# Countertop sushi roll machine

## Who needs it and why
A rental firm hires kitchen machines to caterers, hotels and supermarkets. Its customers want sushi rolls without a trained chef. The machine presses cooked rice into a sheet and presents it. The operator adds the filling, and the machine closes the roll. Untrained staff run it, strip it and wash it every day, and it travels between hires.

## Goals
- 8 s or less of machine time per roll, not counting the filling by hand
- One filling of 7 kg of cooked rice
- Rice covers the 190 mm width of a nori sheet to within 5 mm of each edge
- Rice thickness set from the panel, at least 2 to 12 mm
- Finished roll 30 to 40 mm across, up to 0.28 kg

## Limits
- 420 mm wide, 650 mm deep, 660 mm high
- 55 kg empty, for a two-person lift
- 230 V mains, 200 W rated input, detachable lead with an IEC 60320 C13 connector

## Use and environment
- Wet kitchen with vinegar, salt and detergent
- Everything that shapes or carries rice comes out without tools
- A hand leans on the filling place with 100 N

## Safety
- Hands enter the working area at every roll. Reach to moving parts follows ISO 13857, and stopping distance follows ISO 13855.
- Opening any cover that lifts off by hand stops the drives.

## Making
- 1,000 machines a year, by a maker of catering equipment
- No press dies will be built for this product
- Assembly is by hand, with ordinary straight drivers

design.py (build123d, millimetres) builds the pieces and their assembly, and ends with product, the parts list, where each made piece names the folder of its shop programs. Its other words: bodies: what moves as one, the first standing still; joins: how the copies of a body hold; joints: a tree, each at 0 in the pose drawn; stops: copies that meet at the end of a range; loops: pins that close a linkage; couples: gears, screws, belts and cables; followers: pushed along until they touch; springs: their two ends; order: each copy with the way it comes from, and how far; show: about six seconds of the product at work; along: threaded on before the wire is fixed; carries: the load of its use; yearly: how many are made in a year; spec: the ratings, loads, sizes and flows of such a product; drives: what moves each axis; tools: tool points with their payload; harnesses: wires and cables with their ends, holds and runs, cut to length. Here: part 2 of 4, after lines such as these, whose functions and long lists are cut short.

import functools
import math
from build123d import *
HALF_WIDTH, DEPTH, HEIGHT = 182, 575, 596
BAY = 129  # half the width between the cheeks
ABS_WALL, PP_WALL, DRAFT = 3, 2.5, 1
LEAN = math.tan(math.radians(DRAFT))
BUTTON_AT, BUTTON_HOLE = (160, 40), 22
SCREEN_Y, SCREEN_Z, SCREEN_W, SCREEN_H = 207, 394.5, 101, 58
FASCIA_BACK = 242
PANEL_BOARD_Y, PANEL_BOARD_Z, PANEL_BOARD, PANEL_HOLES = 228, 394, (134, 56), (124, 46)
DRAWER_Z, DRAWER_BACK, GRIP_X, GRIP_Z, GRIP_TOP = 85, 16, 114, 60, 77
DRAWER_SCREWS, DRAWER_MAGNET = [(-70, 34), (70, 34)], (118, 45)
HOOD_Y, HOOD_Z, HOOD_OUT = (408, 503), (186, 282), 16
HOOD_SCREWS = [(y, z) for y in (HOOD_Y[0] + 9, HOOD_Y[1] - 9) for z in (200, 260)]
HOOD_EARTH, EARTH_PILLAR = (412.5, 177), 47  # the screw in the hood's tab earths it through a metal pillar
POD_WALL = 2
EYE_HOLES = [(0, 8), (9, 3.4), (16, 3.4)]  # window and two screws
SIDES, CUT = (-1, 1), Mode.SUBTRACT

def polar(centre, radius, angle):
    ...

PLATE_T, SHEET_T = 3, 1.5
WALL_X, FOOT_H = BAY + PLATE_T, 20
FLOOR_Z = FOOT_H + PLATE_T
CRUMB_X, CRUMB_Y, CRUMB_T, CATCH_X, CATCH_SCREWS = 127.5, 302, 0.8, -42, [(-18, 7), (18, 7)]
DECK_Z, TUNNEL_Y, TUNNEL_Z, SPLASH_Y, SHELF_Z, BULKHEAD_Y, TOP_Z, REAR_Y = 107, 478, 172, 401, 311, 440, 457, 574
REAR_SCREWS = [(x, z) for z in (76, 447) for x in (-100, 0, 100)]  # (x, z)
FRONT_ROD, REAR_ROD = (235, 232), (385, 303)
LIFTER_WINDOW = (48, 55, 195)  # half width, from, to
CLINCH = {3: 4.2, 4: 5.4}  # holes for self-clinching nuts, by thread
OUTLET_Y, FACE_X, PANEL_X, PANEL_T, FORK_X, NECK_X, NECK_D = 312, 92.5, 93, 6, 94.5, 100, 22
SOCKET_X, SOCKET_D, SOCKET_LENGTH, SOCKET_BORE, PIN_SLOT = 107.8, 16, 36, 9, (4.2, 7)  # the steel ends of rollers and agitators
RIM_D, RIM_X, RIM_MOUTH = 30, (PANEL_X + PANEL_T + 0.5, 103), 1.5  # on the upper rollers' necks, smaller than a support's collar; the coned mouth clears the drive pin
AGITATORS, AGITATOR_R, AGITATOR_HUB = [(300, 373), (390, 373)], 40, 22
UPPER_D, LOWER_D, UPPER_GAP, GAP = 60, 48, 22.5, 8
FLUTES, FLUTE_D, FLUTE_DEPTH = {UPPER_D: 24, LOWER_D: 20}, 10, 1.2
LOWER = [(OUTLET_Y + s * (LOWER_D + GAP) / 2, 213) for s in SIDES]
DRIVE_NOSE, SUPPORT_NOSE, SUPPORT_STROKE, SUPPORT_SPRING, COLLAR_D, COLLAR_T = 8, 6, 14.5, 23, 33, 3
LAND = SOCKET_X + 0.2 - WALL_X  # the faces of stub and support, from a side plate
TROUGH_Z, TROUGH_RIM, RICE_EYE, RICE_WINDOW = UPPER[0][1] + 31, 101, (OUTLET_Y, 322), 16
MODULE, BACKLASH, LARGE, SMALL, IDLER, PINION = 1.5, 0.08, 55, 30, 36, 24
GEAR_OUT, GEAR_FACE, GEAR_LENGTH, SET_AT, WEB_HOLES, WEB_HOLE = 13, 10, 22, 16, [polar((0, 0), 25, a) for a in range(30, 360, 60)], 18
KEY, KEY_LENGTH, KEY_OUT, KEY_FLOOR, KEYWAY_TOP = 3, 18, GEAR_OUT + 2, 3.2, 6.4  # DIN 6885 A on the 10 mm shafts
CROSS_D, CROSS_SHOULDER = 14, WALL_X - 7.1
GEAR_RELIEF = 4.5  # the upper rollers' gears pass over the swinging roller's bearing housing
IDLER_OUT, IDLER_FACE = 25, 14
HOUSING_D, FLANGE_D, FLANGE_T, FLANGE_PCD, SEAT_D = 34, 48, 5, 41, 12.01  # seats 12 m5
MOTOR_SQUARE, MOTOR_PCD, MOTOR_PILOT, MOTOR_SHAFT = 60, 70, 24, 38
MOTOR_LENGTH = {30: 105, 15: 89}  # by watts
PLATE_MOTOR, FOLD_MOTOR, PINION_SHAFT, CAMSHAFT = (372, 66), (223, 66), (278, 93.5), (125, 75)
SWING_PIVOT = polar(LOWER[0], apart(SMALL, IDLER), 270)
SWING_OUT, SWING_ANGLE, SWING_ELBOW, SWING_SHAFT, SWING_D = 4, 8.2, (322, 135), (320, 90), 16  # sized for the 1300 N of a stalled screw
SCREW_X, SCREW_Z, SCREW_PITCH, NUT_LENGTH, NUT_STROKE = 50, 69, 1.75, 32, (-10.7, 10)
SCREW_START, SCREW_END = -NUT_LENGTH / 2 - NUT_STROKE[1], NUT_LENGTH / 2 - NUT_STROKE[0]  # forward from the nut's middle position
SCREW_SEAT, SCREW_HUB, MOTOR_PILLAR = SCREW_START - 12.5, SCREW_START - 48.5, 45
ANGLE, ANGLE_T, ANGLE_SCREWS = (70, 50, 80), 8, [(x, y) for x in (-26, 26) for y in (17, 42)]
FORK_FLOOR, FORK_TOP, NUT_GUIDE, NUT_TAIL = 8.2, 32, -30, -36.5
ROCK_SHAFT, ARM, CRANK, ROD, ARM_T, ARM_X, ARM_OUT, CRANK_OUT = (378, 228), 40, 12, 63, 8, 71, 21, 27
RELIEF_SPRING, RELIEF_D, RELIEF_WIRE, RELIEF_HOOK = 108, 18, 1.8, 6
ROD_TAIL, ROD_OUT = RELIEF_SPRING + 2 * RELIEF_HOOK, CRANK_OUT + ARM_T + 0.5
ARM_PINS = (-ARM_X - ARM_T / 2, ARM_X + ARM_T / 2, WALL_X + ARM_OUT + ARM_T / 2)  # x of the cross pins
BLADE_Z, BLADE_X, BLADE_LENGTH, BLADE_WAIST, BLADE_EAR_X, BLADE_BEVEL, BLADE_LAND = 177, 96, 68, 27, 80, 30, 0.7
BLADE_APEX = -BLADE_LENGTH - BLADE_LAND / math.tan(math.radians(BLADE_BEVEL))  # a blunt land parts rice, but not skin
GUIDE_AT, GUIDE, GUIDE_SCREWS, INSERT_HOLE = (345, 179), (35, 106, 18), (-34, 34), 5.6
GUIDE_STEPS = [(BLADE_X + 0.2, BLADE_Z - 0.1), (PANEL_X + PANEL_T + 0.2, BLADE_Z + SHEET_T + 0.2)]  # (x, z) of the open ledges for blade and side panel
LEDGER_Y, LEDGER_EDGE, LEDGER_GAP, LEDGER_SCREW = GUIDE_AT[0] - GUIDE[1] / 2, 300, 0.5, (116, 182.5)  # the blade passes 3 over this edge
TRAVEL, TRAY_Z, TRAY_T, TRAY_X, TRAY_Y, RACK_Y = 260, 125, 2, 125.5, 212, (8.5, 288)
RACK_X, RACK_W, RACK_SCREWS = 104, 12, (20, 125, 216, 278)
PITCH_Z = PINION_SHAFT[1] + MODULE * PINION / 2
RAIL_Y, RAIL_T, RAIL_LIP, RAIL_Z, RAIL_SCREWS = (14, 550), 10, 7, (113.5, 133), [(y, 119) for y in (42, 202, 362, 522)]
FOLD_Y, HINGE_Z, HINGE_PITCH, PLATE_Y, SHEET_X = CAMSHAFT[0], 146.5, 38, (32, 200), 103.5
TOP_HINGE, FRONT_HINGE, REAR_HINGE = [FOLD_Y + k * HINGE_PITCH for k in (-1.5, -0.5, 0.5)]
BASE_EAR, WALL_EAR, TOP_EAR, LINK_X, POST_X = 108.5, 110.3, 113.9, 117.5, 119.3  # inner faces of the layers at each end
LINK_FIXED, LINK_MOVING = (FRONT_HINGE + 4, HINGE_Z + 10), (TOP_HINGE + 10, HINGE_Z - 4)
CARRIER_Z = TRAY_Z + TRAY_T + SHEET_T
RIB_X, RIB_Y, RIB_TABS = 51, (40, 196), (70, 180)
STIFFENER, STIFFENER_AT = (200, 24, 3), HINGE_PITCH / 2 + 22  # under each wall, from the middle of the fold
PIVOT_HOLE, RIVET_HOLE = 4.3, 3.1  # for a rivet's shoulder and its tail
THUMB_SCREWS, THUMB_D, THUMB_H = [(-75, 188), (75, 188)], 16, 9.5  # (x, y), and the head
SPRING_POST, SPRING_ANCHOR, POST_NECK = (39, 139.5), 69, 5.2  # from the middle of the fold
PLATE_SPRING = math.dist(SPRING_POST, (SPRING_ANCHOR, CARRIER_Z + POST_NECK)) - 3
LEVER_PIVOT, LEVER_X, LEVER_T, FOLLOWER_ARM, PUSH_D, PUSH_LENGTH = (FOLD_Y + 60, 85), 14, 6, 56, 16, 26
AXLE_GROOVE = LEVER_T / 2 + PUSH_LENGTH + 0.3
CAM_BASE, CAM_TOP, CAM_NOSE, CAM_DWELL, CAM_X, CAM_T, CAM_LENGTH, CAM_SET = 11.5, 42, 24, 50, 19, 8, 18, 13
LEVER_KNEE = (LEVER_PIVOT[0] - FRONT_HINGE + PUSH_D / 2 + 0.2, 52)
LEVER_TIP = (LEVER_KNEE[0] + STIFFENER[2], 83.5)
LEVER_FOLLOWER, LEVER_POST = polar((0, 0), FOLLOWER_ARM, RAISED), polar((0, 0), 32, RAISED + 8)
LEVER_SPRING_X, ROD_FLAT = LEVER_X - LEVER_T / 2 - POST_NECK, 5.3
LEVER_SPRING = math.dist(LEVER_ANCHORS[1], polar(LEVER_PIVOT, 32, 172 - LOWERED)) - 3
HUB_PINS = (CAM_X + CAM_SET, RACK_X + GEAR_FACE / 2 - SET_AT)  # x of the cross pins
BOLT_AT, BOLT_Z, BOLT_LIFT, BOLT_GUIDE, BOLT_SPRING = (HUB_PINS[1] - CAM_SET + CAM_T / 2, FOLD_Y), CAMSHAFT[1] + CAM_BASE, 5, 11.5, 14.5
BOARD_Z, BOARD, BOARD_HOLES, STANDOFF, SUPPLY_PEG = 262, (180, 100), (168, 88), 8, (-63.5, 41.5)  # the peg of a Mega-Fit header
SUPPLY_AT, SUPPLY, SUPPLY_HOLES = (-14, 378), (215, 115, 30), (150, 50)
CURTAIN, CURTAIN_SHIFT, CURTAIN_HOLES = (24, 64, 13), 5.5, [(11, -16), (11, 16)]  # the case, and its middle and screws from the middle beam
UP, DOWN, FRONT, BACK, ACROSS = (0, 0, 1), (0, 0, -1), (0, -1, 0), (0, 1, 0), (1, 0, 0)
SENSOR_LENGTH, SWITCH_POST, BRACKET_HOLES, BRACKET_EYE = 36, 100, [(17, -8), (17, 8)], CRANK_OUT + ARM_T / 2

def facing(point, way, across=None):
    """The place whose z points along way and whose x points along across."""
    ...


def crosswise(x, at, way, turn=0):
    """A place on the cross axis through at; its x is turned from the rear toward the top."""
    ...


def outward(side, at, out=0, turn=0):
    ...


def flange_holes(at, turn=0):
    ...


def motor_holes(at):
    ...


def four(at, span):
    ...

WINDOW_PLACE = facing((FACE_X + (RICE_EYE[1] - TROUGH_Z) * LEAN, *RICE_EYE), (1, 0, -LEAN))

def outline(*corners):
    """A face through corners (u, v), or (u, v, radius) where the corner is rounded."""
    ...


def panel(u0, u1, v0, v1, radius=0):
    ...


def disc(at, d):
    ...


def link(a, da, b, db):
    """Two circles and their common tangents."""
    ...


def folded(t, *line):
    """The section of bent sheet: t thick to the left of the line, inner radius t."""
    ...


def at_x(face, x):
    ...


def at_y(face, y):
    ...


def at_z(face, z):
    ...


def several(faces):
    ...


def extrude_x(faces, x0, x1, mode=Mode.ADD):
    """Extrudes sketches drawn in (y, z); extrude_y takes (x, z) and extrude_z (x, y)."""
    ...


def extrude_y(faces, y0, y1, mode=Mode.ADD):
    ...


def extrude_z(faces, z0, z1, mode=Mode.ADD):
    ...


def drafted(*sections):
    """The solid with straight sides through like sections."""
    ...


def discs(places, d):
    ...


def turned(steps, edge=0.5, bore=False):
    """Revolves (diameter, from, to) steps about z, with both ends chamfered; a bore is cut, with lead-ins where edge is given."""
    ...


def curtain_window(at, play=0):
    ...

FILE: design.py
def make_rear_panel():
    x = BAY - 0.3
    with BuildPart() as rear:
        extrude_y(panel(-x, x, 68, TOP_Z, 2), REAR_Y, DEPTH)
        extrude_y([panel(s * (x - 3), s * x, 88, 432) for s in SIDES], REAR_Y, DEPTH, CUT)
        extrude_z(folded(1, (x, DEPTH - 10), (x, DEPTH), (-x, DEPTH), (-x, DEPTH - 10)), 90, 430)
        vents = [link((u - 25, z), 4, (u + 25, z), 4) for u in (-70, 0, 70) for z in range(360, 421, 12)]
        extrude_y([*vents, *discs(REAR_SCREWS, 3.6)], REAR_Y, DEPTH, CUT)
    return rear.part


def make_crumb_tray():
    """Runs between the side plates, under the lifter and both pinions; of ferritic steel, so that the catch holds its rear wall."""
    x, rim = CRUMB_X, FLOOR_Z + 8
    with BuildPart() as tray:
        extrude_y(folded(CRUMB_T, (-x, rim), (-x, FLOOR_Z), (x, FLOOR_Z), (x, rim)), DRAWER_BACK + 2.5, CRUMB_Y - 2.5)
        extrude_x(folded(CRUMB_T, (DRAWER_BACK, rim), (DRAWER_BACK, FLOOR_Z), (CRUMB_Y, FLOOR_Z), (CRUMB_Y, rim)), 2.5 - x, x - 2.5)
        extrude_y(outline((-102, rim), (102, rim), (102, 42, 2), (-102, 42, 2)), DRAWER_BACK, DRAWER_BACK + CRUMB_T)
        extrude_y(discs(DRAWER_SCREWS, 3.2), DRAWER_BACK, DRAWER_BACK + CRUMB_T, CUT)
    return tray.part


def make_side_hood():
    """Stainless hood over the vents in the right shell, open below."""
    (y0, y1), (z0, z1), back, x = HOOD_Y, HOOD_Z, HALF_WIDTH + SHEET_T, HALF_WIDTH + HOOD_OUT
    with BuildPart() as hood:
        extrude_z(folded(SHEET_T, (back, y0), (x, y0), (x, y1), (back, y1)), z0, z1 - 4)
        extrude_y(folded(SHEET_T, (x, z1 - 8), (x, z1), (back, z1)), y0 + 4, y1 - 4)
    return hood.part


def make_hood_flange():
    (y0, y1), (z0, z1) = HOOD_Y, HOOD_Z
    with BuildPart() as flange:
        extrude_x(outline((y0, z0 - 14, 1), (y0 + 9, z0 - 13, 2), (y0 + 15, z0 - 3, 1), (y0 + 15, z1 - 10, 3), (y1 - 15, z1 - 10, 3), (y1 - 15, z0, 1), (y1, z0), (y1, z1, 2), (y0, z1, 2)), HALF_WIDTH, HALF_WIDTH + SHEET_T)
        extrude_x([*discs(HOOD_SCREWS, CLINCH[3]), disc(HOOD_EARTH, 3.4)], HALF_WIDTH, HALF_WIDTH + SHEET_T, CUT)
    return flange.part


def tie_rod(grooves, d=12, half=BAY):
    """A rod between the side plates, tapped M5 at both ends; grooves are (diameter, from, to)."""
    ends = [-half, *[z for _, a, b in grooves for z in (a, b)], half]
    with BuildPart() as rod:
        turned([(grooves[k // 2][0] if k % 2 else d, a, b) for k, (a, b) in enumerate(zip(ends, ends[1:]))])
        for s in SIDES:
            blind_thread(facing((0, 0, s * half), (0, 0, s)), 5, 10, 13)
    return rod.part


def blind_thread(mouth, d, depth, drilled):
    core = {4: 3.3, 5: 4.2, 6: 5}[d]
    section = outline((0, 0), (d / 2, 0), (d / 2, -depth), (core / 2, -depth), (core / 2, -drilled), (0, -drilled - 0.3 * core))
    add(mouth * Solid.revolve(at_y(section, 0), 360, Axis.Z), mode=CUT)


def make_cross_rod():
    return tie_rod([(8, -PANEL_X - PANEL_T - 0.2, -PANEL_X + 0.1), (8, PANEL_X - 0.1, PANEL_X + PANEL_T + 0.2)])


def make_lever_rod():
    with BuildPart() as rod:
        add(tie_rod([(9, LEVER_X - 12.25, LEVER_X - 11.1), (9, LEVER_X + 11.1, LEVER_X + 12.25)]))
        flat(ROD_FLAT, -LEVER_SPRING_X - 5, -LEVER_SPRING_X + 5)
        extrude_x(disc((0, -LEVER_SPRING_X), 3), -7, 7, CUT)  # M3 for the post of the other lever's spring
    return rod.part


def make_swing_shaft():
    return tie_rod([], SWING_D, WALL_X + 1)


def make_motor_bracket():
    """An angle that takes the lead screw's bearings and thrust. Origin: on the base, under the middle of its front face."""
    (wide, deep, high), axis = ANGLE, (0, SCREW_Z - FLOOR_Z)
    with BuildPart() as bracket:
        extrude_x(outline((0, 0), (deep, 0), (deep, ANGLE_T), (ANGLE_T, ANGLE_T), (ANGLE_T, high), (0, high)), -wide / 2, wide / 2)
        extrude_y([disc(axis, HOUSING_D), *discs(flange_holes(axis), 3), *discs(motor_holes(axis), 4.5), disc((0, axis[1] + NUT_GUIDE), 6)], 0, ANGLE_T, CUT)
        extrude_z(discs(ANGLE_SCREWS, 5), 0, ANGLE_T, CUT)
    return bracket.part


def make_sensor_bracket():
    with BuildPart() as bracket:
        extrude_y(folded(PLATE_T, (0, BRACKET_EYE + 9), (0, 0), (23, 0)), -13, 13)
        extrude_x(disc((0, BRACKET_EYE), 8), 0, PLATE_T, CUT)  # M8 x 1
        extrude_z(discs(BRACKET_HOLES, 3.4), 0, PLATE_T, CUT)
    return bracket.part


def make_switch_post():
    """Holds the lid's switch up inside the hopper's wall; the lead runs down its bore. M12 x 1 below, M8 x 1 above."""
    with BuildPart() as post:
        turned([(12, -10, -3), (10.5, -3, -1.2), (12, -1.2, 0), (20, 0, 3), (14, 3, SWITCH_POST)], (0.7, 0.5))
        turned([(7, -10, SWITCH_POST - 18), (8, SWITCH_POST - 18, SWITCH_POST)], (0.5, 0), bore=True)
    return post.part


# ---- Shafts, bearings and gears
def teeth(count, module=MODULE, backlash=BACKLASH):
    """Involute teeth of 20 degrees, one of them on +x."""
    pitch = module * count / 2
    base, tip, root = pitch * math.cos(math.radians(20)), pitch + module, pitch - 1.25 * module
    involute = lambda r: math.sqrt((r / base) ** 2 - 1) - math.acos(base / r)
    half = lambda r: math.degrees((math.pi * module / 2 - backlash) / (2 * pitch) + involute(pitch) - involute(max(r, base)))
    low, edges = max(base, root), []
    for k in range(count):
        spot = lambda r, side, k=k: polar((0, 0), r, 360 * k / count + side * half(r))
        edges += [Edge.make_three_point_arc(*[spot(r, s) for r in (low, (low + tip) / 2, tip)]) for s in SIDES]
        edges += [Edge.make_line(spot(root, s), spot(low, s)) for s in SIDES if low > root]
        edges += [Edge.make_three_point_arc(spot(tip, -1), spot(tip, 0), spot(tip, 1)), Edge.make_line(spot(root, 1), spot(root, -1, k + 1))]
    return Face(Wire(edges))


def keyed_hub(length, screw_at):
    """A keyway on +x, and an M4 set screw over the key that keeps the hub from sliding."""
    extrude_z(panel(0, KEYWAY_TOP, -KEY / 2, KEY / 2), 0, length, CUT)
    extrude_x(disc((0, screw_at), 4), 0, 12, CUT)


def key_outline(start, width=KEY):
    return link((0, start + KEY / 2), width, (0, start + KEY_LENGTH - KEY / 2), width)


def key_seat(start):
    extrude_x(key_outline(start, KEY - 0.02), KEY_FLOOR, 6, CUT)  # 3 P9


def gear(count, bore, relief=0):
    extrude_z(teeth(count), relief, GEAR_FACE)
    turned([(22, 0, GEAR_LENGTH)], (0, 0.5))
    turned([(bore, 0, GEAR_LENGTH)], 0.3, bore=True)


def large_gear(relief):
    with BuildPart() as wheel:
        gear(LARGE, 10, relief)
        keyed_hub(GEAR_LENGTH, SET_AT)
        extrude_z(discs(WEB_HOLES, WEB_HOLE), 0, GEAR_FACE, CUT)
    return wheel.part


def make_large_gear():
    return large_gear(0)


def make_upper_gear():
    return large_gear(GEAR_RELIEF)


def make_small_gear():
    with BuildPart() as wheel:
        gear(SMALL, 10)
        keyed_hub(GEAR_LENGTH, SET_AT)
    return wheel.part


def make_pinion():
    with BuildPart() as wheel:
        gear(PINION, CROSS_D)
        extrude_x(disc((0, SET_AT), 4), -12, 12, CUT)
    return wheel.part


def idler(bore):
    with BuildPart() as wheel:
        extrude_z(teeth(IDLER), 0, IDLER_FACE)
        turned([(bore, 0, IDLER_FACE)], 0.5, bore=True)
    return wheel.part


def make_idler_gear():
    return idler(10)


def make_steel_idler():
    return idler(12)


def idler_stud(foot):
    end = IDLER_OUT + IDLER_FACE + 0.2
    with BuildPart() as stud:
        turned([(foot, 0, 7.2), (16, 7.2, IDLER_OUT - 0.1), (9.92, IDLER_OUT - 0.1, end), (8, end, end + 1.05), (9.92, end + 1.05, end + 3.5)], 0.3)
        blind_thread(facing((0, 0, 0), (0, 0, -1)), 6, 12, 15)
    return stud.part


def make_idler_stud():
    """Its wide foot spreads the moment of the teeth over the side plate."""
    return idler_stud(25)


def make_slim_stud():
    """For the lightly loaded idlers; its foot is also the left swing link's pivot."""
    return idler_stud(11.95)


def make_pivot_stud():
    with BuildPart() as stud:
        turned([(11.95, 0, 7.2), (16, 7.2, 19)], 0.3)
        blind_thread(facing((0, 0, 0), (0, 0, -1)), 6, 12, 15)
    return stud.part


def make_bearing_housing():
    """Takes two 6001 bearings, 28 H7, between its lip and a DIN 472 ring."""
    with BuildPart() as housing:
        turned([(HOUSING_D - 0.05, -9, 0), (FLANGE_D, 0, FLANGE_T), (HOUSING_D, FLANGE_T, 12.5)])
        turned([(16, -9, -7.6), (24, -7.6, -7), (28, -7, 9), (29.4, 9, 10.3), (28, 10.3, 12.5)], (0, 0.5), bore=True)
        extrude_z(discs(flange_holes((0, 0)), 3.4), 0, FLANGE_T, CUT)
    return housing.part


def flat(x, z0, z1):
    extrude_z(panel(x, 2 * x, -2 * x, 2 * x), z0, z1, CUT)


def make_drive_stub():
    with BuildPart() as stub:
        turned([(11.9, LAND - DRIVE_NOSE, LAND), (CROSS_D, LAND, -7), (SEAT_D, -7, 9), (11.5, 9, 10.1), (11.95, 10.1, GEAR_OUT), (9.98, GEAR_OUT, GEAR_OUT + GEAR_LENGTH)])
        key_seat(KEY_OUT)
        extrude_x(disc((0, LAND - 4), 4), -7, 7, CUT)
    return stub.part


def make_cross_shaft():
    """Carries the cams or the pinions, each placed and driven by a cross pin."""
    groove, step, end = WALL_X + 9, WALL_X + GEAR_OUT, WALL_X + GEAR_OUT + GEAR_LENGTH
    right = [(SEAT_D, CROSS_SHOULDER, groove), (11.5, groove, groove + 1.1), (11.95, groove + 1.1, step), (9.98, step, end)]
    with BuildPart() as shaft:
        turned([*[(d, -b, -a) for d, a, b in right[::-1]], (CROSS_D - 0.04, -CROSS_SHOULDER, CROSS_SHOULDER), *right])
        for start in (WALL_X + KEY_OUT, -WALL_X - KEY_OUT - KEY_LENGTH):
            key_seat(start)
        extrude_x(discs([(0, s * x) for s in SIDES for x in HUB_PINS], 4), -8, 8, CUT)
    return shaft.part


def make_support_sleeve():
    with BuildPart() as sleeve:
        turned([(HOUSING_D - 0.1, -6, 0), (FLANGE_D, 0, FLANGE_T), (24, FLANGE_T, 25)])
        turned([(16, -6, SUPPORT_SPRING - 1), (6, SUPPORT_SPRING - 1, 25)], (0.5, 0), bore=True)
        extrude_z(discs(flange_holes((0, 0)), 3.4), 0, FLANGE_T, CUT)
    return sleeve.part


def make_support_plunger():
    """A finger draws it back by its collar. The nose bears on a land so short that a shaft can also be tipped off it."""
    stop = SUPPORT_SPRING - 1 - SUPPORT_STROKE
    with BuildPart() as plunger:
        turned([(11.9, LAND - SUPPORT_NOSE, LAND - 2.8), (10, LAND - 2.8, LAND), (COLLAR_D, LAND, LAND + COLLAR_T), (15.9, LAND + COLLAR_T, -1),
                (9, -1, stop), (5.9, stop, 25), (5, 25, 25.75), (5.9, 25.75, 27.5)], (2, 0.3))
    return plunger.part


def coil(outer, wire, length):
    with BuildPart() as spring:  # the room that the coils fill, without hooks
        extrude_z(disc((0, 0), outer), 0, length)
        extrude_z(disc((0, 0), outer - 2 * wire), 0, length, CUT)
    return spring.part


def make_support_spring():
    return coil(12, 0.9, SUPPORT_SPRING)


def make_plate_spring():
    return coil(6.5, 0.6, PLATE_SPRING)


def make_lever_spring():
    return coil(6, 0.8, LEVER_SPRING)


def make_relief_spring():
    return coil(RELIEF_D, RELIEF_WIRE, RELIEF_SPRING)


def make_bolt_spring():
    return coil(11, 0.8, BOLT_SPRING)


# ---- Rice path
def drive_socket(mouth, way):
    """The bore for a stub's or a support's nose, and the slot for the drive pin. Both ends of a shaft have them, so it drives either way round."""
    turned([(12, *sorted((mouth, mouth - way * SOCKET_BORE)))], (0, 0.5)[::way], bore=True)
    extrude_z(panel(-15, 15, -PIN_SLOT[0] / 2, PIN_SLOT[0] / 2), mouth, mouth - way * PIN_SLOT[1], CUT)


def make_roller_socket():
    """Origin: its mouth. The knurled shank is pressed into a roller."""
    with BuildPart() as end:
        turned([(SOCKET_D, -SOCKET_LENGTH, 0)])
        drive_socket(0, 1)
    return end.part


def flute_centres(d):
    return [polar((0, 0), (d + FLUTE_D) / 2 - FLUTE_DEPTH, 360 * (k + 0.5) / FLUTES[d]) for k in range(FLUTES[d])]


def roller(d, out=0, rims=False):
    neck, floor = RIM_X[1] if rims else NECK_X + out, SOCKET_X + out - SOCKET_LENGTH
    right = [(NECK_D, FACE_X, RIM_X[0]), (RIM_D, *RIM_X)] if rims else [(NECK_D, FACE_X, neck)]
    with BuildPart() as drum:
        turned([*[(size, -b, -a) for size, a, b in right[::-1]], (d, -FACE_X, FACE_X), *right])
        extrude_z(discs(flute_centres(d), FLUTE_D), -FACE_X, FACE_X, CUT)  # round and two grains wide, so that the sheet lets go
        for s in SIDES:
            turned([(SOCKET_D - 0.1, *sorted((s * floor, s * neck)))], (0, RIM_MOUTH if rims else 0.5)[::s], bore=True)
    return drum.part


def make_upper_roller():
    """The side panels drop in between its faces and its rims, which hold them against the pressure of the rice."""
    return roller(UPPER_D, rims=True)


def make_rear_roller():
    return roller(LOWER_D)


def make_front_roller():
    return roller(LOWER_D, SWING_OUT)


def make_agitator_core():
    with BuildPart() as core:
        turned([(SOCKET_D, -SOCKET_X, SOCKET_X)])
        for s in SIDES:
            drive_socket(s * SOCKET_X, s)
            flat(SOCKET_D / 2 - 0.8, s * 15, s * 80)  # keys the acetal
    return core.part


def agitator(root, tip, count, pitch):
    """Acetal moulded over the core; pairs of arms stand crosswise in turn, and one arm bears the motor's peak torque. root and tip: half an arm's size round the shaft and along it."""
    arm = drafted(*[at_x(outline((0, -b), (a, 0.2 - b), (a, b - 0.2), (0, b), (-a, b - 0.2), (-a, 0.2 - b)), r) for (a, b), r in ((root, 5), (tip, AGITATOR_R))])
    with BuildPart() as shaft:
        turned([(AGITATOR_HUB, -NECK_X, NECK_X)])
        add([Pos(0, 0, pitch * (k - (count - 1) / 2)) * Rot(0, 0, 90 * k + a) * arm for k in range(count) for a in (0, 180)])
        extrude_z(disc((0, 0), 13), -NECK_X, NECK_X, CUT)
        add(make_agitator_core(), mode=CUT)
    return shaft.part


def make_paddle_agitator():
    return agitator((2.7, 11), (1.3, 10), 6, 28)


def make_spike_agitator():
    return agitator((9.3, 1.9), (3, 1.5), 9, 19)


def trough_body(inset):
    """Rows: height, its rise for each mm of inset, front, rear, and the share of the inset by which the rear moves."""
    rows = [(TROUGH_Z - 3, 0, OUTLET_Y - 26.9, OUTLET_Y + 26.9, 1), (TROUGH_Z, 0.6, OUTLET_Y - 27, OUTLET_Y + 27, 1), (326, 0.9, 267.5, 402, 0.5), (343, 0.6, 254.3, 426, 0.8),
            (366, 0.2, 253.9, 435.7, 1), (TOP_Z + PP_WALL, 0, 252.3, 437.3, 1)]
    half = lambda z: FACE_X - inset + (z - TROUGH_Z) * LEAN
    return drafted(*[at_z(panel(-half(z), half(z), y0 + inset, y1 - share * inset, 6 - inset), z + rise * inset) for z, rise, y0, y1, share in rows])


def shaft_seats():
    """The U-shaped seats in the trough's end walls."""
    r = AGITATOR_HUB / 2
    return [outline((y - r - 3, TOP_Z + 8), (y - r - 0.4, z - r - 0.5, r + 0.3), (y + r + 0.4, z - r - 0.5, r + 0.3), (y + r + 3, TOP_Z + 8)) for y, z in AGITATORS]


def supply_hopper_moulding():
    with BuildPart() as trough:
        add(trough_body(0))
        extrude_z(panel(-TROUGH_RIM, TROUGH_RIM, FASCIA_BACK + 3, 452, 6), TOP_Z, TOP_Z + PP_WALL)  # fingers pass beside it to the supports
        add(trough_body(PP_WALL), mode=CUT)
        extrude_x(shaft_seats(), -BAY, BAY, CUT)
    return trough.part


def make_supply_hopper():
    with BuildPart() as trough:
        add(supply_hopper_moulding())
        with Locations(WINDOW_PLACE):
            Cylinder(RICE_WINDOW / 2, 8, mode=CUT)
    return trough.part


def make_rice_window():
    """Clear, and flush with the inside of the trough, so that the passing rice wipes it."""
    with BuildPart() as pane:
        turned([(RICE_WINDOW + 4, -1.5, 0), (RICE_WINDOW - 0.1, 0, PP_WALL)], 0)
    return pane.part


def make_agitator_retainer():
    """A frame on the trough's rim, whose four fingers close the seats above the agitators."""
    seat, r = TOP_Z + PP_WALL, AGITATOR_HUB / 2
    with BuildPart() as frame:
        extrude_z(panel(-BAY + 0.5, BAY - 0.5, FASCIA_BACK + 1, 452, 4), seat, seat + PP_WALL)
        extrude_z(panel(-89.5, 89.5, 257.5, 432.5, 13), seat, seat + PP_WALL, CUT)
        for y, z in AGITATORS:
            add([drafted(at_z(panel(s * 91.4, s * 93.1, y - r - 0.2, y + r + 0.2), z + 5), at_z(panel(s * 90.5, s * 94, y - r - 2.5, y + r + 2.5), seat)) for s in SIDES])
        extrude_x(discs(AGITATORS, AGITATOR_HUB + 1), -BAY, BAY, CUT)
    return frame.part


def make_side_panel():
    """Bounds the sheet's edge; drawn in (y, z), it stands on the blade guide, keeps the blade down and hooks on the rear rod."""
    (y, z), foot = REAR_ROD, GUIDE_STEPS[1][1]
    with BuildPart() as cheek:
        extrude_z(outline((302.5, foot, 2), (328.5, foot, 2), (328.5, 226, 4), (341, 236, 4), (341, 289, 4), (y - 4.1, 289, 1), (y - 4.1, z + 4, 4), (y + 4.1, z + 4, 4),
                          (y + 4.1, 293, 1), (y + 12, 293, 3), (y + 12, 317, 6), (335, 317, 6), (322, 305, 4), (283, 305, 6), (283, 240, 4), (302.5, 226, 4)), 0, PANEL_T)
    return cheek.part


# ---- Thickness
def make_swing_link():
    head, elbow, end = [(p[0] - SWING_PIVOT[0], p[1] - SWING_PIVOT[1]) for p in (LOWER[0], SWING_ELBOW, SWING_SHAFT)]
    with BuildPart() as arm:
        extrude_z([link((0, 0), 26, head, FLANGE_D + 1), link((0, 0), 30, elbow, 24), link(elbow, 23, end, 14)], 0, PLATE_T)
        extrude_z(disc((head[0] - 10, head[1] - 1), 45), 0, PLATE_T)  # covers the slot in the side plate
        extrude_z([disc((0, 0), 14), disc(head, HOUSING_D), disc(end, 5.3), *discs(flange_holes(head, 90), 3)], 0, PLATE_T, CUT)
    return arm.part


def make_lead_screw():
    """M12, in two bearings of its own. The motor's key slides in the slot of its hub, so no thrust reaches the gearhead."""
    seat, start, groove = SCREW_SEAT, SCREW_START, SCREW_END
    with BuildPart() as screw:
        turned([(18, SCREW_HUB, seat - 10), (15, seat - 10, seat - 7), (SEAT_D, seat - 7, seat + 9), (11.5, seat + 9, seat + 10.1), (12, seat + 10.1, start),
                (9.6, start, start + 4), (12, start + 4, groove), (9, groove, groove + 1.15), (12, groove + 1.15, groove + 5)], (0.5, 1.2))
        turned([(10, SCREW_HUB, SCREW_HUB + 23)], (0.3, 0), bore=True)
        extrude_x(link((0, SCREW_HUB - KEY), KEY, (0, SCREW_HUB + 18.5), KEY), KEY, 10, CUT)
    return screw.part

def make_fork_nut():
    """The M12 thread runs along z; the slot takes the swing shaft, and a guide screw through the tail keeps it upright."""
    with BuildPart() as nut:
        extrude_z(panel(-10, 10, NUT_TAIL, FORK_TOP), -NUT_LENGTH / 2, NUT_LENGTH / 2)
        extrude_z([disc((0, 0), 12), disc((0, NUT_GUIDE), 8.5)], -NUT_LENGTH, NUT_LENGTH, CUT)
        extrude_x(panel(FORK_FLOOR, FORK_TOP, -SWING_D / 2 - 0.05, SWING_D / 2 + 0.05), -10, 10, CUT)
    return nut.part


# ---- Shutter
def make_rock_shaft():
    groove, end = WALL_X + 1.1, WALL_X + ARM_OUT + ARM_T
    with BuildPart() as shaft:
        turned([(9.95, -groove - 3.5, -groove - 1.05), (8, -groove - 1.05, -groove), (9.95, -groove, groove), (8, groove, groove + 1.05), (9.95, groove + 1.05, end)])
        extrude_x(discs([(0, x) for x in ARM_PINS], 4), -6, 6, CUT)
    return shaft.part


def lever_arm(pin, tip):
    extrude_z([disc((0, 0), 22), link((0, 0), 15, pin, tip)], 0, ARM_T)
    extrude_z(disc(pin, 3), 0, ARM_T, CUT)
    turned([(10, 0, ARM_T)], (0.4, 0), bore=True)


def make_shutter_arm():
    with BuildPart() as arm:
        lever_arm((0, -ARM), 10)
        extrude_x(disc((0, ARM_T / 2), 4), -12, 12, CUT)
    return arm.part


def crank_blank():
    with BuildPart() as arm:
        lever_arm((0, -CRANK), 12)
    return arm.part


def make_crank():
    with BuildPart() as arm:
        add(crank_blank())
        keyed_hub(ARM_T, ARM_T / 2)
    return arm.part


def make_shutter_rod():
    """It pulls the blade open, but shuts it only through the spring on its tail: if the blade is held, the arm's pin stays behind in the slot."""
    r, bow = 5.5, RELIEF_D / 2  # the tail bows round the spring
    with BuildPart() as rod:
        extrude_z(outline((-ROD_TAIL - r, -r, r), (r - ROD_TAIL, -r, r), (r - ROD_TAIL, bow, 2), (-r, bow, 2), (-r, -r, r), (ROD + r, -r, r), (ROD + r, r, r),
                          (bow + r, r, 10), (0, bow + 2 * r, 10), (-ROD_TAIL - r, bow + 2 * r, 10)), 0, PLATE_T)
        extrude_z([link((0.05, 0), 4.1, (2 * CRANK + 1, 0), 4.1), disc((ROD, 0), 4), disc((-ROD_TAIL, 0), 3)], 0, PLATE_T, CUT)
    return rod.part


def make_shutter_blade():
    """Origin: under the slots of its ears. With its edge tipped up, the narrow rear drops between the guides and off the arms' pins."""
    edge, waist = -BLADE_LENGTH, -BLADE_WAIST
    with BuildPart() as blade:
        extrude_z(outline((-BLADE_X, edge), (BLADE_X, edge), (BLADE_X, waist, 2), (BLADE_EAR_X - 4, waist, 3), (BLADE_EAR_X - 4, 0), (4 - BLADE_EAR_X, 0), (4 - BLADE_EAR_X, waist, 3), (-BLADE_X, waist, 2)), 0, SHEET_T)
        x = BLADE_EAR_X + SHEET_T
        extrude_y(folded(SHEET_T, (-x, 18), (-x, 0), (x, 0), (x, 18)), -7, 7)
        extrude_x(link((0, 10.8), 4.2, (0, 22), 4.2), -x, x, CUT)
        extrude_x(outline((BLADE_APEX, 0), polar((BLADE_APEX, 0), 6, BLADE_BEVEL), (BLADE_APEX, 4)), -BLADE_X, BLADE_X, CUT)
    return blade.part


def make_ledger_bar():
    """The fixed edge that the blade shears the sheet against; it hangs on two thumb screws, where the ends of its slots set the gap, and lifts off them."""
    (x, z), top, half = LEDGER_SCREW, BLADE_Z - LEDGER_GAP, BAY - GUIDE[0] - 0.5
    with BuildPart() as bar:
        extrude_x(folded(SHEET_T, (LEDGER_EDGE, top), (LEDGER_Y, top), (LEDGER_Y, z)), -half, half)
        extrude_y(panel(-x - 7, x + 7, z - 4, z + 5, 2), LEDGER_Y - SHEET_T, LEDGER_Y)
        extrude_y([link((s * x, z - 0.1), 4.3, (s * x, z - 8), 4.3) for s in SIDES], LEDGER_Y - SHEET_T, LEDGER_Y, CUT)
    return bar.part


def make_blade_guide():
    """Two open ledges, which a cloth wipes, outside the sheet's width. Origin: the middle of its face on the side plate; it reaches toward -x."""
    w, length, h = GUIDE
    with BuildPart() as guide:
        extrude_y(panel(-w, 0, -h / 2, h / 2), -length / 2, length / 2)
        for x, z in GUIDE_STEPS:
            extrude_y(panel(-w, x - BAY, z - GUIDE_AT[1], h / 2), -length, length, CUT)
        extrude_x(discs([(y, 0) for y in GUIDE_SCREWS], 3.3), -16, 0, CUT)
        for s in SIDES:
            extrude_y(disc((LEDGER_SCREW[0] - BAY, LEDGER_SCREW[1] - GUIDE_AT[1]), INSERT_HOLE), s * (length / 2 - 10), s * length / 2, CUT)
    return guide.part


# ---- Plate travel
def make_rail():
    """Origin: on the side plate, at the middle of its length and the height of its screws."""
    level, half = RAIL_SCREWS[0][1], (RAIL_Y[1] - RAIL_Y[0]) / 2
    with BuildPart() as rail:
        extrude_y(outline(*[(x, z - level) for x, z in rail_section()]), -half, half)
        extrude_x(discs([(y - sum(RAIL_Y) / 2, 0) for y, _ in RAIL_SCREWS], 4), -RAIL_T, 0, CUT)
    return rail.part


def rail_section():
    floor, low, high = TRAY_X + 0.2 - BAY, TRAY_Z - 0.05, TRAY_Z + TRAY_T + 0.25
    return [(0, RAIL_Z[0]), (0, RAIL_Z[1]), (-RAIL_LIP, RAIL_Z[1]), (-RAIL_LIP, high), (floor, high), (floor, low), (-RAIL_T, low), (-RAIL_T, RAIL_Z[0])]


def rack_gaps():
    """A gap stands over the pinion when the tray is at the front."""
    return [PINION_SHAFT[0] + k * math.pi * MODULE for k in range(-57, 3)]


def make_rack():
    slope = math.tan(math.radians(20))
    half = lambda rise: math.pi * MODULE / 4 + BACKLASH / 2 - rise * slope
    with BuildPart() as rack:
        extrude_x(panel(*RACK_Y, PITCH_Z - MODULE, TRAY_Z), -RACK_W / 2, RACK_W / 2)
        extrude_x([outline(*[(y + s * half(r), PITCH_Z + r) for s, r in ((-1, -MODULE), (1, -MODULE), (1, 1.25 * MODULE), (-1, 1.25 * MODULE))]) for y in rack_gaps()], -RACK_W, RACK_W, CUT)
        extrude_z(discs([(0, y) for y in RACK_SCREWS], 2.3), TRAY_Z - 9, TRAY_Z, CUT)
    return rack.part


def anchor_places():
    return [(s * (WALL_EAR - POST_NECK), FOLD_Y + w * SPRING_ANCHOR) for w in SIDES for s in SIDES]


def make_slide_tray():
    x, y0, y1 = LIFTER_WINDOW
    right = [(TRAY_X, RACK_Y[0], 3), (TRAY_X, RACK_Y[1], 3), (RACK_X - 7, RACK_Y[1], 3), (RACK_X - 7, TRAY_Y, 3)]
    with BuildPart() as tray:
        extrude_z(outline(*right, *[(-c[0], *c[1:]) for c in right[::-1]]), TRAY_Z, TRAY_Z + TRAY_T)
        extrude_z([panel(-x, x, y0, y1, 5), *discs([(s * RACK_X, y) for s in SIDES for y in RACK_SCREWS], 3.2), *discs(THUMB_SCREWS, CLINCH[4]), *discs(anchor_places(), 3.6), link((BOLT_AT[0] - 1, FOLD_Y), 8.4, (BOLT_AT[0] + 1, FOLD_Y), 8.4)], TRAY_Z, TRAY_Z + TRAY_T, CUT)
    return tray.part


# ---- Forming plate
def make_plate_carrier():
    x, y0, y1 = LIFTER_WINDOW
    floor, post, (y, z) = CARRIER_Z - SHEET_T, POST_X + SHEET_T, LINK_FIXED
    with BuildPart() as carrier:
        extrude_z(panel(-116, 116, 30, 206, 4), floor, CARRIER_Z)
        extrude_y(folded(SHEET_T, (-post, floor + 8), (-post, floor), (post, floor), (post, floor + 8)), y - 15, y + 15)
        for s in SIDES:
            extrude_x(outline((y - 15, floor + 8), (y + 15, floor + 8), (y + 4, z + 5, 4), (y - 4, z + 5, 4)), s * POST_X, s * post)
            extrude_z([panel(s * (RIB_X - 0.15), s * (RIB_X + SHEET_T + 0.15), v - 5.2, v + 5.2) for v in RIB_TABS], floor, CARRIER_Z, CUT)
        extrude_x(disc(LINK_FIXED, RIVET_HOLE), -post, post, CUT)
        extrude_z([panel(-x, x, y0, y1, 5), *discs([(s * RACK_X, FOLD_Y) for s in SIDES], 6), *discs(THUMB_SCREWS, 4.5), *discs(anchor_places(), 3.2), disc(BOLT_AT, 11)], floor, CARRIER_Z, CUT)
    return carrier.part


def make_plate_rib():
    """Carries the base segment, and backs the open walls when a hand presses on them."""
    (y0, y1), top = RIB_Y, HINGE_Z - 0.4
    tabs = [corner for y in RIB_TABS for corner in ((y - 5, CARRIER_Z), (y - 5, CARRIER_Z - 1.2), (y + 5, CARRIER_Z - 1.2), (y + 5, CARRIER_Z))]
    seat = [(REAR_HINGE - 3, top), (REAR_HINGE - 4, HINGE_Z), (FRONT_HINGE + 4, HINGE_Z), (FRONT_HINGE + 3, top)]
    half, low = STIFFENER[1] / 2 + 1.5, top - STIFFENER[2]
    front, rear = [[(y + half, top), (y + half, low), (y - half, low), (y - half, top)] for y in (FOLD_Y - STIFFENER_AT, FOLD_Y + STIFFENER_AT)]
    with BuildPart() as rib:
        extrude_x(outline((y0, CARRIER_Z), *tabs, (y1, CARRIER_Z), (y1, top, 3), *rear, *seat, *front, (y0, top, 3)), -SHEET_T / 2, SHEET_T / 2)
    return rib.part


def make_wall_stiffener():
    """Welded under a wall, it is the push rollers' track and carries their force out to the hinges."""
    length, width, t = STIFFENER
    with BuildPart() as bar:
        extrude_z(panel(-length / 2, length / 2, -width / 2, width / 2, 3), 0, t)
    return bar.part


def segment(y0, y1, ear_x, hinges, tongue, underside, holes=(), lip=False):
    """A strip of the plate from y0 to y1, with an ear bent down at each end; hinges gives the hole at each y, and underside the ear's lower edge, rear to front."""
    top, eye, z = HINGE_Z + SHEET_T, 3.5, HINGE_Z
    lobe = lambda y: [(y - eye, z + eye, eye), (y + eye, z + eye, eye)]
    rim = [*[c for y in hinges if y < tongue[0] for c in [*lobe(y), (y + eye, z - 2.5)]], (tongue[0], z - 2.5), (tongue[0], z - 1.5), (tongue[1], z - 1.5), (tongue[1], z - 2.5),
           *[c for y in hinges if y > tongue[1] for c in [(y - eye, z - 2.5), *lobe(y)]], *underside]
    x = ear_x + SHEET_T
    with BuildPart() as strip:
        extrude_x(folded(SHEET_T, (y1, top), (y0, top), *[(y0, top - 8.5)] * lip), -SHEET_X, SHEET_X)
        extrude_y(folded(SHEET_T, (x, z - 2), (x, top), (-x, top), (-x, z - 2)), *tongue)
        for s in SIDES:
            extrude_x(outline(*rim), s * ear_x, s * x)
            extrude_x([*[disc((y, z), d) for y, d in hinges.items()], *discs(holes, RIVET_HOLE)], s * ear_x, s * x, CUT)
    return strip.part


def make_base_segment():
    a, b = FRONT_HINGE, REAR_HINGE
    return segment(a + 0.5, b - 0.5, BASE_EAR, {a: RIVET_HOLE, b: RIVET_HOLE}, (a + 5.5, b - 5.5), [(b + 3.5, 141, 2), (b - 4, CARRIER_Z), (a + 4, CARRIER_Z), (a - 3.5, 141, 2)])


def make_front_segment():
    a, b, post = TOP_HINGE, FRONT_HINGE, FOLD_Y - SPRING_POST[0]
    under = [(b + 3.5, 138, 3), (post + 6, 136, 1), (post + 4, CARRIER_Z), (post - 4, CARRIER_Z), (post - 6, 136, 1), (a - 3.5, 138, 3)]
    return segment(a + 0.5, b - 1.8, WALL_EAR, {a: RIVET_HOLE, b: PIVOT_HOLE}, (a + 5.5, b - 5.5), under, holes=[(post, SPRING_POST[1])])


def make_rear_segment():
    a, post = REAR_HINGE, FOLD_Y + SPRING_POST[0]
    under = [(a + 40, 138, 3), (post + 6, 136, 1), (post + 4, CARRIER_Z), (post - 4, CARRIER_Z), (post - 6, 136, 1), (a - 3.5, 138, 3)]
    return segment(a + 1.8, PLATE_Y[1], WALL_EAR, {a: PIVOT_HOLE}, (a + 5.5, a + 40), under, holes=[(post, SPRING_POST[1])])


def make_top_segment():
    b, (y, z) = TOP_HINGE, LINK_MOVING
    under = [(b + 3.5, z + 3.5, 0.4), (y + 3.5, z + 3.5, 3.4), (y + 3.5, z - 4.5, 3.4), (b - 28, z - 4.5, 3)]
    return segment(PLATE_Y[0], b - 1.8, TOP_EAR, {b: PIVOT_HOLE}, (b - 28, b - 5.5), under, holes=[LINK_MOVING], lip=True)


def make_fold_link():
    ends = [(0, 0), (math.dist(LINK_FIXED, LINK_MOVING), 0)]
    with BuildPart() as bar:
        extrude_z(link(ends[0], 8, ends[1], 8), 0, SHEET_T)
        extrude_z(discs(ends, PIVOT_HOLE), 0, SHEET_T, CUT)
    return bar.part


# ---- Lifter
def cam_outline():
    """A tangent cam whose lobe points to -x: base circle, flanks, two noses and the dwell between them."""
    centre, throw = (0, 0), CAM_TOP - CAM_NOSE
    flank = 180 - CAM_DWELL / 2 - math.degrees(math.acos((CAM_BASE - CAM_NOSE) / throw))
    edges = [Edge.make_three_point_arc(*[polar(centre, CAM_BASE, a) for a in (-flank, 0, flank)]), Edge.make_three_point_arc(*[polar(centre, CAM_TOP, 180 + k * CAM_DWELL / 2) for k in (-1, 0, 1)])]
    for s in SIDES:
        top = s * (180 - CAM_DWELL / 2)
        nose = [polar(polar(centre, throw, top), CAM_NOSE, a) for a in (s * flank, s * 90, top)]
        edges += [Edge.make_line(polar(centre, CAM_BASE, s * flank), nose[0]), Edge.make_three_point_arc(*nose)]
    return Face(Wire(edges))


def make_cam():
    with BuildPart() as cam:
        extrude_z(cam_outline(), 0, CAM_T)
        revolve(at_y(outline((0, CAM_T - 1), (11.5, CAM_T - 1), (11.5, CAM_T), (11, CAM_T, 0.5), (11, CAM_LENGTH), (0, CAM_LENGTH)), 0), Axis.Z)
        turned([(CROSS_D, 0, CAM_LENGTH)], (0.5, 0), bore=True)
        extrude_x(disc((0, CAM_SET), 4), -12, 12, CUT)
    return cam.part


def make_bolt_cam():
    """Round but for a flat at home: the bolt is up before the rollers touch the walls, and until they have left them."""
    with BuildPart() as cam:
        turned([(2 * (CAM_BASE + BOLT_LIFT), 0, CAM_T), (22, CAM_T, CAM_LENGTH)])
        flat(CAM_BASE, 0, CAM_T)
        turned([(CROSS_D, 0, CAM_LENGTH)], bore=True)
        extrude_x(disc((0, CAM_SET), 4), -12, 12, CUT)
    return cam.part


def make_tray_bolt():
    """Rises into the tray and holds it against the push rollers while they fold."""
    stop, groove = 2.5 + BOLT_SPRING - BOLT_LIFT - 0.2, DECK_Z - SHEET_T + BOLT_GUIDE + 0.2 - BOLT_Z
    with BuildPart() as bolt:
        turned([(16, 0, 2.5), (9, 2.5, stop), (7.94, stop, groove), (5, groove, groove + 0.75), (7.94, groove + 0.75, TRAY_Z - 1 - BOLT_Z)], (0.5, 1.5))
    return bolt.part


def make_bolt_guide():
    """Origin: under the deck; M12 x 1 above it."""
    with BuildPart() as guide:
        turned([(20, -2, 0), (12, 0, 1.2), (10.5, 1.2, 3), (12, 3, BOLT_GUIDE)], (0.5, 0.7))
        turned([(8, -2, BOLT_GUIDE)], 0.3, bore=True)
    return guide.part


def make_lift_lever():
    with BuildPart() as lever:
        extrude_z([link((0, 0), 28, LEVER_FOLLOWER, 16), link(LEVER_FOLLOWER, 15, LEVER_KNEE, 14), link(LEVER_KNEE, 12, LEVER_TIP, 14)], -LEVER_T / 2, LEVER_T / 2)
        extrude_z([disc((0, 0), 18), disc(LEVER_FOLLOWER, 6), disc(LEVER_POST, 3), disc(LEVER_TIP, 8)], -LEVER_T, LEVER_T, CUT)
    return lever.part


def make_lever_hub():
    with BuildPart() as hub:
        turned([(22, -10, -LEVER_T / 2), (18.04, -LEVER_T / 2, LEVER_T / 2), (17, LEVER_T / 2, LEVER_T / 2 + 1.4), (17.9, LEVER_T / 2 + 1.4, 10)])
        turned([(14, -10, 10)], 0.3, bore=True)
    return hub.part


def make_push_axle():
    end = [(5, AXLE_GROOVE, AXLE_GROOVE + 0.75), (5.94, AXLE_GROOVE + 0.75, AXLE_GROOVE + 2.7)]
    with BuildPart() as axle:
        turned([*[(d, -b, -a) for d, a, b in end[::-1]], (5.94, -AXLE_GROOVE, AXLE_GROOVE), *end], 0.3)
    return axle.part


def make_push_roller():
    with BuildPart() as drum:
        turned([(PUSH_D, 0, PUSH_LENGTH)])
        turned([(6, 0, PUSH_LENGTH)], 0.3, bore=True)
    return drum.part


# ---- Circuit boards
def circuit_board(size, holes, pegs=()):
    with BuildPart() as board:
        extrude_z(panel(-size[0] / 2, size[0] / 2, -size[1] / 2, size[1] / 2), 0, 1.6)
        extrude_z(discs(four((0, 0), holes), 3.2) + discs(pegs, 1.8), 0, 1.6, CUT)
    return board.part


def make_control_board():
    return circuit_board(BOARD, BOARD_HOLES, [SUPPLY_PEG])


def make_operation_board():
    return circuit_board(PANEL_BOARD, PANEL_HOLES)


# ---- Bought parts
def hexagon(across):
    return outline(*[polar((0, 0), across / math.sqrt(3), a) for a in range(0, 360, 60)])


def sleeve(steps, bore=0, edge=0):
    with BuildPart() as part:
        turned(steps, edge)
        if bore:
            turned([(bore, steps[0][1], steps[-1][2])], 0, bore=True)
    return part.part


def make_button_screw(d, length):
    """ISO 7380."""
    head, high = {3: 5.7, 4: 7.6, 5: 9.5, 6: 10.5}[d], 0.55 * d
    with BuildPart() as screw:
        turned([(d, -length, 0)], (0.12 * d, 0))
        revolve(at_y(outline((0, 0), (head / 2, 0), (head / 2, 0.35 * high, 0.1 * d), (0.45 * d, high), (0, high)), 0), Axis.Z)
        extrude_z(hexagon({3: 2, 4: 2.5, 5: 3, 6: 4}[d]), 0.3 * high, high, CUT)
    return screw.part


def make_tapping_screw(d, length):
    with BuildPart() as screw:
        revolve(at_y(outline((0, -length), (0.1 * d, -length), (d / 2, 0.8 * d - length), (d / 2, 0), (0.95 * d, 0), (0.95 * d, 0.83 * d, 0.35 * d), (0, 0.83 * d)), 0), Axis.Z)
        extrude_z([panel(-0.45 * d, 0.45 * d, -0.1 * d, 0.1 * d), panel(-0.1 * d, 0.1 * d, -0.45 * d, 0.45 * d)], 0.35 * d, d, CUT)
    return screw.part


def make_set_screw():
    with BuildPart() as screw:
        turned([(4, -5, 0)], (0.75, 0))
        extrude_z(hexagon(2), -2.3, 0, CUT)
    return screw.part


def make_key():
    with BuildPart() as key:
        extrude_x(key_outline(0), KEY_FLOOR, KEY_FLOOR + KEY)
    return key.part


def make_magnetic_catch():
    with BuildPart() as catch:
        extrude_z(panel(-13, 13, 0, 14), 0, 8)
        extrude_z(panel(-23, 23, 1, 13, 2), 0, 3)
        extrude_z(discs(CATCH_SCREWS, 3.4), 0, 3, CUT)
    return catch.part


def make_shoulder_screw(d, length):
    size, reach, head, high = {4: (3, 7, 7, 3), 8: (6, 11, 13, 5.5)}[d]
    with BuildPart() as screw:
        turned([(size, -reach, 0), (d - 0.05, 0, length), (head, length, length + high)], 0.3)
        extrude_z(hexagon(d / 2), length + high / 3, length + high, CUT)
    return screw.part


def make_thumb_screw():
    return sleeve([(4, -6, 0), (8, 0, 6), (THUMB_D, 6, THUMB_H)], edge=0.4)


def make_spring_post():
    return sleeve([(3, -3, 0), (5, 0, 2), (2.9, 2, 8.4), (5, 8.4, 9.4)], edge=0.2)


def make_nut(d, across, high):
    with BuildPart() as nut:
        extrude_z(hexagon(across), 0, high)
        extrude_z(disc((0, 0), d), 0, high, CUT)
    return nut.part


def make_lock_nut():
    with BuildPart() as nut:
        add(make_nut(5, 8, 4.7))
        add(sleeve([(7.2, 4.7, 6.2)], 5))
    return nut.part


def make_clinch_nut(d, outside, high):
    return sleeve([(CLINCH[d], -0.9, 0), (outside, 0, high)], d)


def make_e_clip(groove, outside, t):
    with BuildPart() as clip:
        extrude_z(disc((0, 0), outside), 0, t)
        extrude_z([disc((0, 0), groove), panel(0, outside, -0.42 * groove, 0.42 * groove)], 0, t, CUT)
    return clip.part


def make_circlip():
    with BuildPart() as ring:
        extrude_z(disc((0, 0), 29.4), 0, 1.2)
        extrude_z([disc((0, 0), 24.4), panel(0, 16, -2, 2)], 0, 1.2, CUT)
    return ring.part


def make_shaft_ring(groove, outside, t):
    with BuildPart() as ring:
        extrude_z(disc((0, 0), outside), 0, t)
        extrude_z([disc((0, 0), groove), panel(0, outside, -0.8, 0.8)], 0, t, CUT)
    return ring.part


def make_rivet(shoulder):
    """Its tail is closed on one ear; the other turns on the shoulder, which sets the play."""
    grip = shoulder + SHEET_T
    with BuildPart() as rivet:
        revolve(at_y(outline((0, -grip - 1.2), (2.4, -grip - 1.2, 1), (2.4, -grip), (1.5, -grip), (1.5, -shoulder), (2, -shoulder), (2, 0), (3.2, 0), (3.2, 1.2, 1), (0, 1.2)), 0), Axis.Z)
    return rivet.part


def make_v_ring():
    with BuildPart() as seal:
        revolve(at_y(outline((6.5, 1.3), (9.8, 0), (10.5, 0), (8.8, 1.7), (10.5, 1.9), (10, 4.5), (6.5, 4.5)), 0), Axis.Z)  # squeezed from 5.5
    return seal.part


def make_pillar(d, across, length, tapped):
    with BuildPart() as post:
        extrude_z(hexagon(across), 0, length)
        turned([(d, -6, 0)], (0.1 * d, 0))
        extrude_z(disc((0, 0), d), length - tapped, length, CUT)
    return post.part


def make_foot():
    with BuildPart() as foot:
        revolve(at_y(outline((0, -FOOT_H), (12.6, -FOOT_H, 1.8), (15, 0), (14, 0), (14, -2), (0, -2)), 0), Axis.Z)
    return foot.part


def make_motor_case(watts):
    """Gearhead, brushless motor and driver in a row behind the flange at z = 0; the socket is in the far end."""
    half, length = MOTOR_SQUARE / 2, MOTOR_LENGTH[watts]
    with BuildPart() as case:
        extrude_z(panel(-half, half, -half, half, 4), -0.4 * length, 0)
        turned([(58, 20 - length, -0.4 * length)], 0)
        extrude_z(panel(-half, half, -half, half, 8), -length, 20 - length)
        turned([(MOTOR_PILOT, 0, 2.5)], (0, 0.5))
        extrude_z(disc((0, 0), 10.04), -20, 3, CUT)
        extrude_z(discs(motor_holes((0, 0)), 4), -9, 0, CUT)
        extrude_z(panel(-10, 10, -4, 4), -length - 3, -length)
        extrude_z(panel(-8.8, 8.8, -3, 3), -length - 3, 2.5 - length, CUT)
    return case.part


def make_motor_shaft():
    with BuildPart() as shaft:
        turned([(9.99, -20, MOTOR_SHAFT)])
        key_seat(KEY_OUT + PLATE_T)
    return shaft.part


def make_power_supply():
    length, width, high = SUPPLY
    with BuildPart() as unit:
        extrude_z(panel(-length / 2, length / 2 - 17, -width / 2, width / 2), 0, high)
        extrude_z(panel(-length / 2, length / 2, -width / 2, width / 2), 0, 1.5)
        extrude_z(panel(length / 2 - 17, length / 2 - 2, -55, 31.5), 0, 17)
        extrude_z(discs([(length / 2 - 8.5, -49.75 + 9.5 * k) for k in range(9)], 6.6), 17, 19.5)  # screw terminals
        extrude_z([panel(x, x + 4, -45, 45) for x in range(-95, 10, 12)] + [disc((48, 15), 58)], high - 1, high, CUT)  # vents and fan
        extrude_z(discs(four((0, 0), SUPPLY_HOLES), 4), 0, 4.5, CUT)
    return unit.part


def make_mains_inlet():
    with BuildPart() as inlet:
        extrude_z(panel(-15.5, 15.5, -18, 18, 2), 0, 3)
        extrude_z(panel(-13.55, 13.55, -15.8, 15.8, 2.3), -24, 0)
        extrude_z([outline((-12.3, -3.3), (12.3, -3.3), (12.3, 8.3), (7.3, 13.3), (-7.3, 13.3), (-12.3, 8.3))], -13.5, 3, CUT)
        extrude_z(panel(-12, 12, -14.2, -6.2), 2.5, 3, CUT)  # fuse drawer
        for x, y in ((-7, 3), (7, 3), (0, 7)):
            extrude_z(panel(x - 1, x + 1, y - 2, y + 2), -14, 1.5)
            extrude_z(panel(x - 0.4, x + 0.4, y - 2.4, y + 2.4), -32, -24)
        extrude_y([outline((s * 13.25, -3.1), (s * 14.5, -3.1), (s * 13.25, -10)) for s in SIDES], -4, 4)
    return inlet.part


def make_rocker_housing():
    with BuildPart() as housing:
        extrude_z(panel(-16, 16, -12.5, 12.5, 1), 0, 2.2)
        extrude_z(panel(-14.95, 14.95, -10.95, 10.95), -17, 0)
        extrude_y([outline((s * 14.9, -2.8), (s * 15.65, -3.4), (s * 14.9, -11)) for s in SIDES], -4.9, 4.9)
        extrude_z(panel(-13.95, 13.95, -10.25, 10.25), -5.7, 3, CUT)
        extrude_y(disc((0, 1.1), 1.3), -10.7, 10.7, CUT)
        extrude_z([panel(x - 0.4, x + 0.4, y - 3.15, y + 3.15) for x in (0, 10) for y in (-5.5, 5.5)], -26, -17)
    return housing.part


def make_rocker():
    with BuildPart() as rocker:
        extrude_y(outline((0, 0.3), (13.6, 2.2), (13.6, -2), (-13.6, -2), (-13.6, 2.2)), -10.1, 10.1)
        extrude_y(disc((0, 0), 1.2), -10.65, 10.65)
    return rocker.part


def make_button_body():
    with BuildPart() as body:
        turned([(BUTTON_HOLE - 0.2, -24, 0)], (0.5, 0))
        revolve(at_y(outline((0, 0), (18, 0), (18, 3, 1.5), (14.6, 7), (0, 7)), 0), Axis.Z)
        turned([(14.1, -10, 2), (28.2, 2, 7)], 0, bore=True)
        extrude_z([panel(x - 0.4, x + 0.4, -1.4, 1.4) for x in (-4, 4)], -30, -24)
    return body.part


def make_button_dome():
    with BuildPart() as dome:
        rim = [(0, 17), (0, -7.5), (7, -7.5), (7, 4.6), (14, 4.6), (14, 7.5)]
        revolve(at_y(Face(Wire([*Wire.make_polygon(rim, close=False).edges(), Edge.make_tangent_arc(rim[0], (1, 0), rim[-1])])), 0), Axis.Z)
    return dome.part


def make_touchscreen():
    with BuildPart() as screen:
        extrude_z(panel(-54, 54, -34, 34, 1), -5, 0)
        extrude_z(panel(-SCREEN_W / 2 + 0.6, SCREEN_W / 2 - 0.6, -SCREEN_H / 2 + 0.6, SCREEN_H / 2 - 0.6), 0, 2)
    return screen.part


def make_intrusion_sensor():
    with BuildPart() as sensor:
        extrude_z(panel(-6, 20, -5.5, 5.5, 1), -10, 0)
        extrude_z(disc((0, 0), 7), 0, POD_WALL)
        extrude_z(discs([(x, 0) for x, _ in EYE_HOLES[1:]], 3), -6, 0, CUT)
    return sensor.part


def make_curtain_unit():
    """Emitter or receiver. Origin: the middle beam, on the outside of a side plate; the window stands through the plate, flush with its inside."""
    width, length, depth = CURTAIN
    with BuildPart() as unit:
        extrude_z(panel(CURTAIN_SHIFT - width / 2, CURTAIN_SHIFT + width / 2, -length / 2, length / 2, 2), 0, depth)
        extrude_z(curtain_window((0, 0)), -PLATE_T, 0)
        chamfer(unit.edges().group_by(Axis.Z)[0], 0.4)
        extrude_z(discs(CURTAIN_HOLES, 4.5), 0, depth, CUT)
    return unit.part


def make_tie_mount():
    with BuildPart() as mount:
        extrude_z(panel(-6.25, 6.25, -6.25, 6.25, 1), 0, 1.2)
        extrude_z(panel(-3.5, 3.5, -2, 2), 1.2, 4)
        extrude_z(panel(-1.8, 1.8, -2, 2), 1.2, 2.8, CUT)
    return mount.part


# ---- Where each copy stands, on which body, and at which step it goes in
PLACES, TIES, BODIES, JOINS, JOINTS, COUPLES, SPRINGS, ORDER = {}, {}, {"frame": []}, [], [], [], [], []
SHAFTS, PLATES = {}, {-1: "Left plate-1", 1: "Right plate-1"}


def copy_of(piece, place=Location(), body="frame"):
    PLACES.setdefault(piece, []).append(place)
    BODIES.setdefault(body, []).append(f"{piece}-{len(PLACES[piece])}")
    return BODIES[body][-1]


def put(steps, names, way, travel=30):
    """A step of the order; way is a direction, or a list of moves from the place outward."""
    steps.append({"put": several(names), **({"path": way} if isinstance(way, list) else {"from": [round(v, 5) for v in way], "travel": travel})})
    return names


def fit(steps, piece, places, body="frame", way=UP, travel=30):
    """Copies that come in along a direction of their own."""
    names, ways = [copy_of(piece, p, body) for p in several(places)], [tuple(round(v, 5) + 0 for v in (p * Pos(*way)).position - p.position) for p in several(places)]
    for each in dict.fromkeys(ways):
        put(steps, [n for n, w in zip(names, ways) if w == each], each, travel)
    return names if isinstance(places, list) else names[0]


def group(steps, name, way, travel=30):
    """A sub-assembly, built aside."""
    steps.append({"group": name, "steps": (own := [])})
    put(steps, "@" + name, way, travel)
    return own


def join(names, other, how):
    JOINS.extend([name, other, how] for name in several(names))
    return names


def hinge(name, at, on="frame", x=0, **more):
    JOINTS.append({"name": name, "type": "hinge", "on": on, "moves": name, "at": [x, *at], "axis": ACROSS, **more})


def slide(name, at, axis, span, on="frame", **more):
    JOINTS.append({"name": name, "type": "slide", "on": on, "moves": name, "at": at, "axis": axis, "range": span, **more})


def both_sides(places, out=0):
    return [outward(s, p, out) for s in SIDES for p in places]


def clinch(steps, d, sheet, places, body="frame"):
    join(fit(steps, f"Clinch nut M{d}", places, body, travel=6), sheet, "press")  # hardened nuts, clinched before any coating


def tab_backs(places, t=SHEET_T):
    return [crosswise(s * (BAY - t), p, -s) for s in SIDES for p in places]
